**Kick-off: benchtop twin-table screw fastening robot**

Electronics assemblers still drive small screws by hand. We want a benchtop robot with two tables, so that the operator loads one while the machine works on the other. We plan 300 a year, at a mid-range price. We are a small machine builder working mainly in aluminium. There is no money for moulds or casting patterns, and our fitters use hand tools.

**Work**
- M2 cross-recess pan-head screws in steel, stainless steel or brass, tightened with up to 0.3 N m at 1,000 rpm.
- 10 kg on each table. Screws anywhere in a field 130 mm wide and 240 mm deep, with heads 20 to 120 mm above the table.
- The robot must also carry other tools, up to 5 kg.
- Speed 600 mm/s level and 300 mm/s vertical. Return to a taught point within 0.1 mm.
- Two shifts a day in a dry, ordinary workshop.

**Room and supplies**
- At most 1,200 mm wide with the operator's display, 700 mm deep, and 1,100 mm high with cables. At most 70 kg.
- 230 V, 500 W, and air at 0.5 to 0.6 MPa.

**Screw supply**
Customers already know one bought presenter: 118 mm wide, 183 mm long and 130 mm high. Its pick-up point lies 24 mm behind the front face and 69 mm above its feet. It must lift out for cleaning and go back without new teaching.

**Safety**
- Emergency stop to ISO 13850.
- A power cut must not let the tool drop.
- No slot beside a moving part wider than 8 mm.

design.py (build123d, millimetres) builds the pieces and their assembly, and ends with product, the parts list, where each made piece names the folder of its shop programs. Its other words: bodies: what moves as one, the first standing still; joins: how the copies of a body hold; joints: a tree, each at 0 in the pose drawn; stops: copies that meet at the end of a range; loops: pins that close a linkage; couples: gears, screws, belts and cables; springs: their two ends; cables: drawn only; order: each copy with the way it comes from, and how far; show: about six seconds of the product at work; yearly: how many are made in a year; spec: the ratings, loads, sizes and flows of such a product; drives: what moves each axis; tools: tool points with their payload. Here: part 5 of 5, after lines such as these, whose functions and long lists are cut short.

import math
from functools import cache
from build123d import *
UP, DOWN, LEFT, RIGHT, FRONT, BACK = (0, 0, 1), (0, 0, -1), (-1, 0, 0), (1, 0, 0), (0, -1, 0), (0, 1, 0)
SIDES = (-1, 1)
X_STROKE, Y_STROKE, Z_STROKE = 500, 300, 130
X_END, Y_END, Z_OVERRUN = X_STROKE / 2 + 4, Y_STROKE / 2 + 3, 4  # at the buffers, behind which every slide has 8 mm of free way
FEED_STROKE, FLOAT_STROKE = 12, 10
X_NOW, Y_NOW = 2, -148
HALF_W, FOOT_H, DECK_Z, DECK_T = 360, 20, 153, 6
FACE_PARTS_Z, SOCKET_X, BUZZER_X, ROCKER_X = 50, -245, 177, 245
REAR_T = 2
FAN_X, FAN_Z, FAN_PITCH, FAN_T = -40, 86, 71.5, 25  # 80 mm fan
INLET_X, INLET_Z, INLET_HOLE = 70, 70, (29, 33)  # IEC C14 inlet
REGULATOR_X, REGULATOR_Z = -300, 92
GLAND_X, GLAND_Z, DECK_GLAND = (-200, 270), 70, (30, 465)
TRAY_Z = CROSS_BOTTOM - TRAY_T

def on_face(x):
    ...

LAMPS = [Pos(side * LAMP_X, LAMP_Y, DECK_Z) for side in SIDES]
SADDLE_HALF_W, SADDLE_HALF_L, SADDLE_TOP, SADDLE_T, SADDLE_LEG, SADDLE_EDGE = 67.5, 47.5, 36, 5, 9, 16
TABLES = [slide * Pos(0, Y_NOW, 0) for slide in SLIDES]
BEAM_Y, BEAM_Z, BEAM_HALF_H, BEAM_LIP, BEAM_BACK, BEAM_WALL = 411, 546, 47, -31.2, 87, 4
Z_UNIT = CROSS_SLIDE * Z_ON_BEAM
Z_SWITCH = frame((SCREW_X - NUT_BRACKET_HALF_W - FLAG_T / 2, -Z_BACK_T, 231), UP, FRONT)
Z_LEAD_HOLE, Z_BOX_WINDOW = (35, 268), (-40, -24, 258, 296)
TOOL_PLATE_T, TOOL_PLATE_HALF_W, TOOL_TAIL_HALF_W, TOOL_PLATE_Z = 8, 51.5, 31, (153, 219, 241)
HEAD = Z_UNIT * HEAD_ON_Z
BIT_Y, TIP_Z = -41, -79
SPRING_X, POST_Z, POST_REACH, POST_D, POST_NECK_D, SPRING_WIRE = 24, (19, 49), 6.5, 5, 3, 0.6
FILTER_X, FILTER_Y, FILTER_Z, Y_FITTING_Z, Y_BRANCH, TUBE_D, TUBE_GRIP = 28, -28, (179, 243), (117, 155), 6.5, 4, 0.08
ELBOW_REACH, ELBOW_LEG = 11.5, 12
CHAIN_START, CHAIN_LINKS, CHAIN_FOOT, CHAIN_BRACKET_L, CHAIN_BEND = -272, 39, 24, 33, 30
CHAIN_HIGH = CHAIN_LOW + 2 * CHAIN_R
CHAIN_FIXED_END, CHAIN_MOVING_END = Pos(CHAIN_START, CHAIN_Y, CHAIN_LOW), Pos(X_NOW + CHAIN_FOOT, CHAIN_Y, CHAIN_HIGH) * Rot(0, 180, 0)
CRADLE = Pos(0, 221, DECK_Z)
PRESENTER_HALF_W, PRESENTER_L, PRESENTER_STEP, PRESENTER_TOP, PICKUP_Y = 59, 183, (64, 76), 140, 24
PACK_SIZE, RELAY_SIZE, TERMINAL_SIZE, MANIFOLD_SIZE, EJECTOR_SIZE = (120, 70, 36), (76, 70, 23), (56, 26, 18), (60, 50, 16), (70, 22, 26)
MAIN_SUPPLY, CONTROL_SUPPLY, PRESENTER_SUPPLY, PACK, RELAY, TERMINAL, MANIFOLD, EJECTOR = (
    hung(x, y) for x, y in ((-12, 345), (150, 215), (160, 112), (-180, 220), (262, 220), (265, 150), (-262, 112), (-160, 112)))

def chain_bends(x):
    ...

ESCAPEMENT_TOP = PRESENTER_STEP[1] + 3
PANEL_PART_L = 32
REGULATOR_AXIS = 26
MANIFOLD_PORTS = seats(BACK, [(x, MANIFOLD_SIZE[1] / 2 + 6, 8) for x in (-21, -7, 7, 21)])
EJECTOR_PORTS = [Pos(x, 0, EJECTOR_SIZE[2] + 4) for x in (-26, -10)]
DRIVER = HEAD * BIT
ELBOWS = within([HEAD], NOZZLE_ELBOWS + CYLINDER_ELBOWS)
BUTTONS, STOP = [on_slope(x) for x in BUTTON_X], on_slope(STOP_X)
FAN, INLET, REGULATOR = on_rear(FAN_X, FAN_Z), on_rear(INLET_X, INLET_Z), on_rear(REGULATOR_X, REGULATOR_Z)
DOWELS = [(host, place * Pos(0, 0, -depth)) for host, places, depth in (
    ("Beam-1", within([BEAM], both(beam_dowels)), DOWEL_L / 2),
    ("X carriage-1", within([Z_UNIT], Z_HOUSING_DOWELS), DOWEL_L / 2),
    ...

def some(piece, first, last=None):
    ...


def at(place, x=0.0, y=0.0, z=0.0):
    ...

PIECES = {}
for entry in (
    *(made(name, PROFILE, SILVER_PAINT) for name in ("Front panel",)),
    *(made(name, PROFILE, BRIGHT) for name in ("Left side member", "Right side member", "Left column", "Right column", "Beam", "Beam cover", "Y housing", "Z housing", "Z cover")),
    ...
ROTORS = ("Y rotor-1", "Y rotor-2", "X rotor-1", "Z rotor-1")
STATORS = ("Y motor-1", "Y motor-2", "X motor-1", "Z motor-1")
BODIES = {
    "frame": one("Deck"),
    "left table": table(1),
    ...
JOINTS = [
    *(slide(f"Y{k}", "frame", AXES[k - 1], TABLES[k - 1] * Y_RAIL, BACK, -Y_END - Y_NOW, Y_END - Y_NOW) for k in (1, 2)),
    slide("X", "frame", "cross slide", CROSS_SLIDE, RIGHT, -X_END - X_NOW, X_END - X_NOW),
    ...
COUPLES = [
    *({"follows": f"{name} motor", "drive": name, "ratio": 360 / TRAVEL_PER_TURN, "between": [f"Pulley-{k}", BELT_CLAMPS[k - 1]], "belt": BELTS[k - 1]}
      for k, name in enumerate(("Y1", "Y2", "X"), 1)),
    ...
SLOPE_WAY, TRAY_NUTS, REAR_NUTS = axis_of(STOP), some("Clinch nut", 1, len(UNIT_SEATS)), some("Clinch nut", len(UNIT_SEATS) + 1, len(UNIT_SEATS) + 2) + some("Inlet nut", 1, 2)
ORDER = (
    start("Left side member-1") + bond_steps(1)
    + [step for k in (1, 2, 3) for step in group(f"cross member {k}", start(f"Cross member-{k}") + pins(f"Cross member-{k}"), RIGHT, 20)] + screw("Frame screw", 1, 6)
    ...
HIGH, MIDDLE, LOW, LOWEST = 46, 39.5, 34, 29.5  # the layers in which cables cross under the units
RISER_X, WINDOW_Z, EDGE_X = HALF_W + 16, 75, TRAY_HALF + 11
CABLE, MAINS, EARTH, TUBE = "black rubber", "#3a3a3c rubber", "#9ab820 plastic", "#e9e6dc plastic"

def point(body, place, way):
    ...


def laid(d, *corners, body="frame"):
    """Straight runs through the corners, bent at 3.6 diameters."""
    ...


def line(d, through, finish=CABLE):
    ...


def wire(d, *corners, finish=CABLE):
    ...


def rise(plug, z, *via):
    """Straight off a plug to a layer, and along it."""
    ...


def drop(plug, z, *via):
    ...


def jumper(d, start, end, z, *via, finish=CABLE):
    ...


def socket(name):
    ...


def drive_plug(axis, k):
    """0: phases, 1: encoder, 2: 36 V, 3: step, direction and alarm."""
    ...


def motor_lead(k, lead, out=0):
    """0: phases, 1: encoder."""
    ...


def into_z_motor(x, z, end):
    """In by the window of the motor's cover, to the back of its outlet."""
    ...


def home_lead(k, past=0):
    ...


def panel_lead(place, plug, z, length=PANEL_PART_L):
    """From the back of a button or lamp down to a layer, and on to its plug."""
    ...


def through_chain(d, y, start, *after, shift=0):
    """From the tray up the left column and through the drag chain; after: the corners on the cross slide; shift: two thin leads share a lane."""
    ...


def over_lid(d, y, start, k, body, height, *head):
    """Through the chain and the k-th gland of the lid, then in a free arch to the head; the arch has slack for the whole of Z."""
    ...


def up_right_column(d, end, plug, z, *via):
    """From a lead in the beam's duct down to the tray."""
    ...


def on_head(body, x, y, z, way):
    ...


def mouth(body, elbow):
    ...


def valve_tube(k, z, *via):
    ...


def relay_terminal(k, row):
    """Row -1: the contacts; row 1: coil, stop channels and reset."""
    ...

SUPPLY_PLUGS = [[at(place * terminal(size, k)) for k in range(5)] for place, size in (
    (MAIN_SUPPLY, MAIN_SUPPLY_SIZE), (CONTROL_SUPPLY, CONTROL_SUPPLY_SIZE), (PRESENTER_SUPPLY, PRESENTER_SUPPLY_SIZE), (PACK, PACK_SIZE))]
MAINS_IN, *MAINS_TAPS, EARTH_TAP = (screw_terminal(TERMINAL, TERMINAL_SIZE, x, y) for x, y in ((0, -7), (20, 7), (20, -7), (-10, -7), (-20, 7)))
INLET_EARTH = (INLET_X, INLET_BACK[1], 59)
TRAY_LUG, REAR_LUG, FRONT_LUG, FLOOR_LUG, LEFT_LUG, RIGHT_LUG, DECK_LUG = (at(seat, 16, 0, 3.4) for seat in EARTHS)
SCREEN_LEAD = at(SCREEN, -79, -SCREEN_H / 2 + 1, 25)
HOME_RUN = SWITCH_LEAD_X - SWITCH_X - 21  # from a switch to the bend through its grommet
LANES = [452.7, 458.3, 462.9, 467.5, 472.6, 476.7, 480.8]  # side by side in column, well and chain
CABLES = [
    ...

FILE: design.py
    *(jumper(5, tap, end, z, finish=MAINS) for tap, end, z in zip(MAINS_TAPS, (SUPPLY_PLUGS[1][0], SUPPLY_PLUGS[2][0], relay_terminal(-2, -1)), (HIGH, MIDDLE, HIGH))),
    jumper(5, relay_terminal(0, -1), SUPPLY_PLUGS[0][0], HIGH, (190, 272), (-60, 272), finish=MAINS),
    jumper(5, relay_terminal(1, -1), SUPPLY_PLUGS[3][0], MIDDLE, (200, 160), (-180, 160), finish=MAINS),
    # earth; the floor's lead has slack to lay the floor aside
    wire(3, INLET_EARTH, (INLET_X, 420, 59), (316, 420, 59), (316, 200, 59), *drop(EARTH_TAP, 57), finish=EARTH),
    wire(3, INLET_EARTH, (INLET_X, 440, 59), (REAR_LUG[0], 440, 59), (*REAR_LUG[:2], 59), REAR_LUG, finish=EARTH),
    wire(3, DECK_LUG, (REAR_LUG[0], *DECK_LUG[1:]), (*REAR_LUG[:2], 100), REAR_LUG, finish=EARTH),
    wire(3, TRAY_LUG, (225, *TRAY_LUG[1:]), (225, TRAY_LUG[1], 56), *drop(EARTH_TAP, 56), finish=EARTH),
    wire(3, FRONT_LUG, (EARTH_TAP[0], *FRONT_LUG[1:]), (EARTH_TAP[0], 25, 52), *drop(EARTH_TAP, 52), finish=EARTH),
    wire(3, *rise(FLOOR_LUG, FLOOR_LUG[2], (60, FLOOR_LUG[1]), (60, 100), (EARTH_TAP[0], 100))[1:], *drop(EARTH_TAP, FLOOR_LUG[2]), finish=EARTH),
    *(jumper(3, lug, EARTH_TAP, z, *via, finish=EARTH) for lug, z, via in ((LEFT_LUG, LOWEST, [(200, 62)]), (RIGHT_LUG, MIDDLE, []))),
    # 36 V and 24 V
    *(jumper(5, SUPPLY_PLUGS[0][k], drive_plug(axis, 2), z) for k, axis, z in ((1, "Y1", LOW), (2, "Z", MIDDLE), (3, "X", MIDDLE), (4, "Y2", HIGH))),
    jumper(4, SUPPLY_PLUGS[1][1], socket("supply"), HIGH),
    # stop circuit
    jumper(3, socket("relay"), relay_terminal(2, 1), LOWEST),
    jumper(3, socket("stop"), relay_terminal(2, -1), LOW),
    panel_lead(STOP, relay_terminal(-2, 1), LOWEST, 45),
    panel_lead(BUTTONS[2], relay_terminal(0, 1), LOW),
    # signals
    *(jumper(4, socket(f"{axis} drive"), drive_plug(axis, 3), z) for axis, z in (("Y1", LOWEST), ("Y2", LOW), ("X", LOWEST), ("Z", LOW))),
    jumper(4, socket("screwdriver"), SUPPLY_PLUGS[3][1], HIGH),
    *(jumper(3, socket(name), at(MANIFOLD, side * 14, -30, MANIFOLD_SIZE[2] + 19), z) for name, side, z in (("feed valve", 1, LOWEST), ("vacuum valve", -1, LOW))),
    jumper(3, socket("vacuum switch"), at(EJECTOR, 26, 0, EJECTOR_SIZE[2] + 4), MIDDLE),
    wire(3, at(FAN, 36, -30, -REAR_T - FAN_T), (FAN_X - 36, 450, FAN_Z - 30), (FAN_X - 46, 415, LOWEST), *drop(socket("fan"), LOWEST, (-105, 235))),
    *(panel_lead(place, socket(name), z) for place, name, z in zip(BUTTONS + LAMPS, ("left start", "right start", "reset", "pause", "left lamp", "right lamp"), (LOW, LOW, LOWEST, LOW, LOW, LOWEST))),
    wire(3, at(on_face(BUZZER_X), z=-PANEL_PART_L), (BUZZER_X, 30, FACE_PARTS_Z), (150, 60, LOW), *drop(socket("buzzer"), LOW)),
    wire(4, at(on_face(SOCKET_X), z=-14), (SOCKET_X, 20, FACE_PARTS_Z), (-215, 55, LOW), *drop(socket("pendant"), LOW)),
    # Y and X motors and home switches; the Y switches' leads go round the tray's edges
    *(wire(d, motor_lead(k, lead), motor_lead(k, lead, out), (motor_lead(k, lead, out)[0], 415, z), *drop(drive_plug(axis, lead), z))
      for k, axis, outs in ((0, "Y1", (95, 70)), (1, "Y2", (23, 40))) for lead, d, out, z in zip((0, 1), (6, 5), outs, (HIGH, MIDDLE))),
    *(wire(3, home_lead(k), home_lead(k, HOME_RUN), *rise(home_lead(k, HOME_RUN), 103, (side * EDGE_X, home_lead(k, HOME_RUN)[1]))[1:],
           *drop(socket(f"Y{k + 1} home"), LOW, (side * EDGE_X, home_lead(k, HOME_RUN)[1]), (side * 280, 275))) for k, side in enumerate(SIDES)),
    up_right_column(6, [motor_lead(2, 0)], drive_plug("X", 0), HIGH, (240, 472)),
    up_right_column(5, [motor_lead(2, 1)], drive_plug("X", 1), MIDDLE, (230, 481), (230, 400)),
    up_right_column(3, [home_lead(2), home_lead(2, HOME_RUN), *((x, 462, z) for x, z in ((home_lead(2, HOME_RUN)[0], BEAM_Z), (home_lead(2, HOME_RUN)[0], 582), (345, 582), (345, 555)))],
                    socket("X home"), LOWEST, (260, 462)),
    # Z motor, brake and home switch
    line(5, through_chain(5, LANES[0], rise(drive_plug("Z", 1), LOW, (-245, 400), (-245, LANES[0])), (-10, LANES[0], CHAIN_HIGH)) + into_z_motor(-32, 288, 1)),
    line(6, through_chain(6, LANES[1], rise(drive_plug("Z", 0), HIGH, (drive_plug("Z", 0)[0], LANES[1])), (-6, LANES[1], CHAIN_HIGH)) + into_z_motor(-32, 280, -6)),
    line(3, through_chain(3, LANES[2], rise(socket("brake"), LOW, (-198, 400), (-198, LANES[2])), (-6, LANES[2], CHAIN_HIGH + 1.6), shift=1.6) + into_z_motor(-36, 273, -12)),
    line(3, through_chain(3, LANES[2], rise(socket("Z home"), LOWEST, (-194, 400), (-194, LANES[2])), (-27, LANES[2], 690),
                          *(at(Z_UNIT, x, y, Z_LEAD_HOLE[1]) for x, y in ((-28, 90), (-28, 66), (Z_LEAD_HOLE[0], 66), (Z_LEAD_HOLE[0], -12), (at(Z_SWITCH)[0], -12))), home_lead(3), shift=-1.6)),
    # screwdriver
    line(6, over_lid(6, LANES[3], rise(SUPPLY_PLUGS[3][2], HIGH, (-228, SUPPLY_PLUGS[3][2][1]), (-200, 300), (-200, LANES[3])), 0, "driver slide", 180, on_head("driver slide", 0, BIT_Y, 308, DOWN))),
    # presenter and screen
    *(wire(3, at(CRADLE, PRESENTER_HALF_W + 6, 178, 54 + up), (PRESENTER_HALF_W + 6, 425, DECK_Z + 54 + up), (DECK_GLAND[0] - up, DECK_GLAND[1], DECK_Z + 54 + up),
           *drop(plug, z, (DECK_GLAND[0] - up, DECK_GLAND[1]), (105, 270))) for up, plug, z in ((-1.55, SUPPLY_PLUGS[2][1], LOWEST), (1.55, socket("presenter"), LOW))),
    line(6, [point("frame", SCREEN_LEAD, (-0.3, 0, -1)), point("frame", (426, 400, 245), DOWN), point("frame", (442, 420, 120), (0.2, 0.5, -1)), point("frame", (400, 560, 20), (-1, 0.6, -0.2))]
         + laid(6, (330, 575, 30), *((GLAND_X[1], y, GLAND_Z) for y in (575, 476)), (GLAND_X[1] - 10, 410, HIGH), *drop(socket("screen"), HIGH, (240, 290)))),
    # air
    line(6, [point("frame", (-565, 525, 93), (1, 0, 1)), point("frame", (-510, 525, 141), RIGHT), point("frame", (-431, 525, 75), (1, 0, -0.5)), point("frame", at(REGULATOR, 30, 0, REGULATOR_AXIS), RIGHT)], TUBE),
    wire(6, at(REGULATOR, -30, 0, REGULATOR_AXIS), (-248, 525, REGULATOR_Z), (-248, 572, REGULATOR_Z), (GLAND_X[0], 572, GLAND_Z), (GLAND_X[0], 465, GLAND_Z), (-315, 435, 62), (-315, 240, 62),
         (-283, 190, TRAY_Z - 8), at(MANIFOLD * MANIFOLD_PORTS[3]), finish=TUBE),
    wire(TUBE_D, *valve_tube(0, MIDDLE), *drop(at(EJECTOR * EJECTOR_PORTS[0]), MIDDLE), finish=TUBE),
    line(TUBE_D, over_lid(TUBE_D, LANES[4], rise(at(EJECTOR * EJECTOR_PORTS[1]), MIDDLE, (-188, 400), (-188, LANES[4])), 1, "lift", 145,
                          on_head("lift", 10, FILTER_Y, 350, DOWN), on_head("lift", 15, FILTER_Y, 293, (0.35, 0, -1)), on_head("lift", FILTER_X, FILTER_Y, FILTER_Z[1], DOWN)), TUBE),
    line(TUBE_D, over_lid(TUBE_D, LANES[5], valve_tube(1, MIDDLE, (-255, LANES[5])), 2, "lift", 160, mouth("lift", ELBOWS[3])), TUBE),
    line(TUBE_D, over_lid(TUBE_D, LANES[6], valve_tube(2, LOWEST, (-250, LANES[6])), 3, "lift", 170, mouth("lift", ELBOWS[2])), TUBE),
    line(TUBE_D, [on_head("lift", FILTER_X - Y_BRANCH, FILTER_Y, Y_FITTING_Z[0], DOWN), on_head("lift", 21, -50, 55, (-0.2, -0.2, -1)), on_head("nozzle slide", -2, -56, 8, (-0.5, 0, -1)),
                  mouth("nozzle slide", ELBOWS[0])], TUBE),
    line(TUBE_D, [on_head("lift", FILTER_X + Y_BRANCH, FILTER_Y, Y_FITTING_Z[0], DOWN), on_head("lift", 33, -52, 40, (-0.1, -0.2, -1)), mouth("nozzle slide", ELBOWS[1])], TUBE),
]

# ---------------------------------------------------------------- show

FREE_HINGES, PICK_UP = (22, 36), -X_NOW
LANDING = round(at(CRADLE, z=ESCAPEMENT_TOP)[2] - at(DRIVER, z=TIP_Z)[2])  # Z at which the nozzle meets the presenter


def traverse(start, end, **tables):
    """X moves, the chain rolls with it, and tables go from one place to another."""
    count, rest, steps = max(abs(end - start) // 10, 1), chain_bends(X_NOW), []
    for n in range(1, count + 1):
        x = start + (end - start) * n / count
        move = {f"chain {k}": round(bend - rest[k - 1], 3) for k, bend in enumerate(chain_bends(X_NOW + x), 1) if k not in FREE_HINGES}
        move.update({name: a + (b - a) * n / count for name, (a, b) in tables.items()}, X=x)
        steps.append({"move": move, "seconds": 0.07 if n in (1, count) else 0.035, "steady": True})
    return steps


def fasten(x, turns, **tables):
    """Takes a screw from the presenter, and drives it on the table at x."""
    landed, pressed = {"Z": LANDING, "float": 0}, {"Z": LANDING - 2, "float": 2}
    return ([{"move": move, "seconds": seconds} for move, seconds in ((landed, 0.4), (pressed, 0.1), (landed, 0.1), ({"Z": 0}, 0.4))] + traverse(PICK_UP, x, **tables)
            + [{"move": {"Z": -Z_STROKE}, "seconds": 0.5}, {"move": {"feed": -FEED_STROKE, "spindle": 360 * turns}, "seconds": 0.5}, {"move": {"Z": 0, "feed": 0}, "seconds": 0.5}])


UNDER_BIT = round(at(DRIVER)[1] - at(TABLES[0])[1])
SHOW = (traverse(0, PICK_UP) + fasten(-160, -3, Y1=(0, UNDER_BIT)) + traverse(-160, PICK_UP, Y1=(UNDER_BIT, 0), Y2=(0, 2 * UNDER_BIT))
        + fasten(160, -6, Y2=(2 * UNDER_BIT, UNDER_BIT)) + traverse(160, 0, Y2=(UNDER_BIT, 0)))

product = {
    "name": "Benchtop twin-table screw fastening robot",
    "yearly": 300,
    "pieces": PIECES,
    "bodies": BODIES,
    "joins": [
        *([f"Idler axle-{k}", f"Idler block-{k}", "press"] for k in (1, 2, 3)),
        *([f"Idler outer ring-{n}", f"Idler-{(n + 1) // 2}", "press"] for n in range(1, 7)),
        *([copy, "Tray-1", "press"] for copy in some("Standoff", 1, 6) + TRAY_NUTS),
        *([copy, "Rear panel-1", "press"] for copy in REAR_NUTS),
        *([f"Column dowel-{n}", f"{'Left' if n < 3 else 'Right'} side member-1", "press"] for n in range(1, 5)),
        *([f"Dowel-{n}", host, "press"] for n, (host, _) in enumerate(DOWELS, 1)),
        *([f"Outboard outer ring-{k}", f"Pulley bridge-{k}", "press"] for k in (1, 2, 3)),
        ["Slot strip-1", "Left side member-1", "snap"], ["Slot strip-2", "Right side member-1", "snap"],
        ["Driver clamp-1", "Screwdriver-1", "clamp"], ["Mains switch-1", "Front panel-1", "snap"],
        ["Bit-1", "Screwdriver spindle-1", "snap"],  # the chuck's ball catches the groove, and its sleeve lets go
        ["Link tube-1", "Inline filter-1", "press"], ["Link tube-1", "Y fitting-1", "press"]],  # the collets of push-in fittings grip the tube
    "joints": JOINTS,
    "stops": [*({"joint": f"Y{k}", "at": way * Y_END - Y_NOW, "between": [f"Y carriage-{k}", f"Buffer-{2 * k - (way < 0)}"]} for k in (1, 2) for way in SIDES),
              *({"joint": "X", "at": way * X_END - X_NOW, "between": ["X carriage-1", f"Buffer-{n}"]} for way, n in zip(SIDES, (5, 6))),
              *({"joint": "Z", "at": z, "between": ["Z carriage-1", f"Buffer-{n}"]} for z, n in ((-Z_STROKE - Z_OVERRUN, 7), (Z_OVERRUN, 8))),
              {"joint": "feed", "at": -FEED_STROKE, "between": ["Driver slide-1", "Feed stop screw-1"]},
              {"joint": "feed", "at": 0, "between": ["Piston rod-1", "Feed cylinder-1"]},
              {"joint": "float", "at": 0, "between": ["Float block-1", "Nozzle stop-1"]},
              {"joint": "float", "at": FLOAT_STROKE, "between": ["Nozzle slide-1", "Stop bar-1"]}],
    "couples": COUPLES,
    "springs": [{"copy": f"Nozzle spring-{k}", "from": ["lift", at(HEAD, side * SPRING_X, -POST_REACH, POST_Z[0])], "to": ["nozzle slide", at(HEAD, side * SPRING_X, -POST_REACH, POST_Z[1])]}
                for k, side in enumerate(SIDES, 1)],
    "loops": [{"between": [f"chain {CHAIN_LINKS}", "cross slide"], "at": at(CHAIN_MOVING_END), "axis": list(FRONT)}],
    "drives": [
        *({"joint": f"Y{k}", "by": [STATORS[k - 1], ROTORS[k - 1]], "rated": 65, "peak": 100, "speed": 600} for k in (1, 2)),
        {"joint": "X", "by": [STATORS[2], ROTORS[2]], "rated": 105, "peak": 170, "speed": 600},
        {"joint": "Z", "by": [STATORS[3], ROTORS[3]], "rated": 250, "peak": 600, "speed": 300, "brake": True},
        {"joint": "feed", "by": ["Feed cylinder-1", "Piston rod-1"], "rated": 33, "peak": 39, "speed": 100},  # drawing back at 5 and 6 bar; it pushes with 39 and 47 N
        {"joint": "spindle", "by": ["Screwdriver-1", "Screwdriver spindle-1"], "rated": 0.3, "peak": 0.55, "speed": 6000}],
    "tools": [{"on": "Tool plate-1", "at": at(HEAD, z=TOOL_PLATE_Z[0]), "payload_kg": 5},
              *({"on": f"Saddle-{k}", "at": at(TABLES[k - 1], z=SADDLE_TOP), "payload_kg": 10} for k in (1, 2))],
    # 230 V, 6 A fuse: inlet, two-pole rocker switch, terminal block; from there the control and presenter supplies, and by way of the stop relay the drive and
    #   screwdriver supplies. Tray, rear panel, front panel, floor, deck and both side members each have an earth lead, on a serrated washer.
    # Stop: the button's two NC contacts are the two channels of the safety relay, which checks its own contacts and closes again only on the reset button.
    #   Two of its contacts cut the mains of the drive and screwdriver supplies. The third cuts SAFE, the 24 V for the feed valve, the Z brake, the screwdriver's start
    #   and the drives' step inputs: the bit draws back, the brake sets, and X and Y brake to a halt on the charge left in their supply, within 25 mm.
    # 36 V, 9.7 A (drive supply): four 6 A stepper drives; each has a phase cable and an encoder cable to its motor,
    #   and a step, direction and alarm cable from the board. X, Y1 and Y2 are wired in the frame, Z through the drag chain.
    # 24 V, 3.2 A (control supply): the board, and from it stop relay, Z brake, two valves, two lamps, buzzer, fan, touch screen, four home switches,
    #   vacuum switch and four buttons.
    # 30 V, 2 A (screwdriver supply): the screwdriver, through the drag chain; start and torque signals go to the board.
    # 15 V, 1 A (presenter supply): the presenter, whose ready signal goes to the board.
    # Air, 6 bar: regulator, valve block; one valve works the feed cylinder through its two speed controllers,
    #   the other the ejector, which draws through filter and Y fitting on the nozzle.
    "cables": CABLES,
    "order": ORDER,
    "show": SHOW,
    "spec": {"grams": 57000, "volts": 230, "watts": 500,
             # the pressure is a vacuum, 0.8 bar below the room's
             "flows": [{"of": "air", "bar": 0.8, "in": at(DRIVER, z=TIP_Z + 1), "out": at(elbow, ELBOW_LEG - 1, 0, ELBOW_REACH)} for elbow in ELBOWS[:2]]},
}
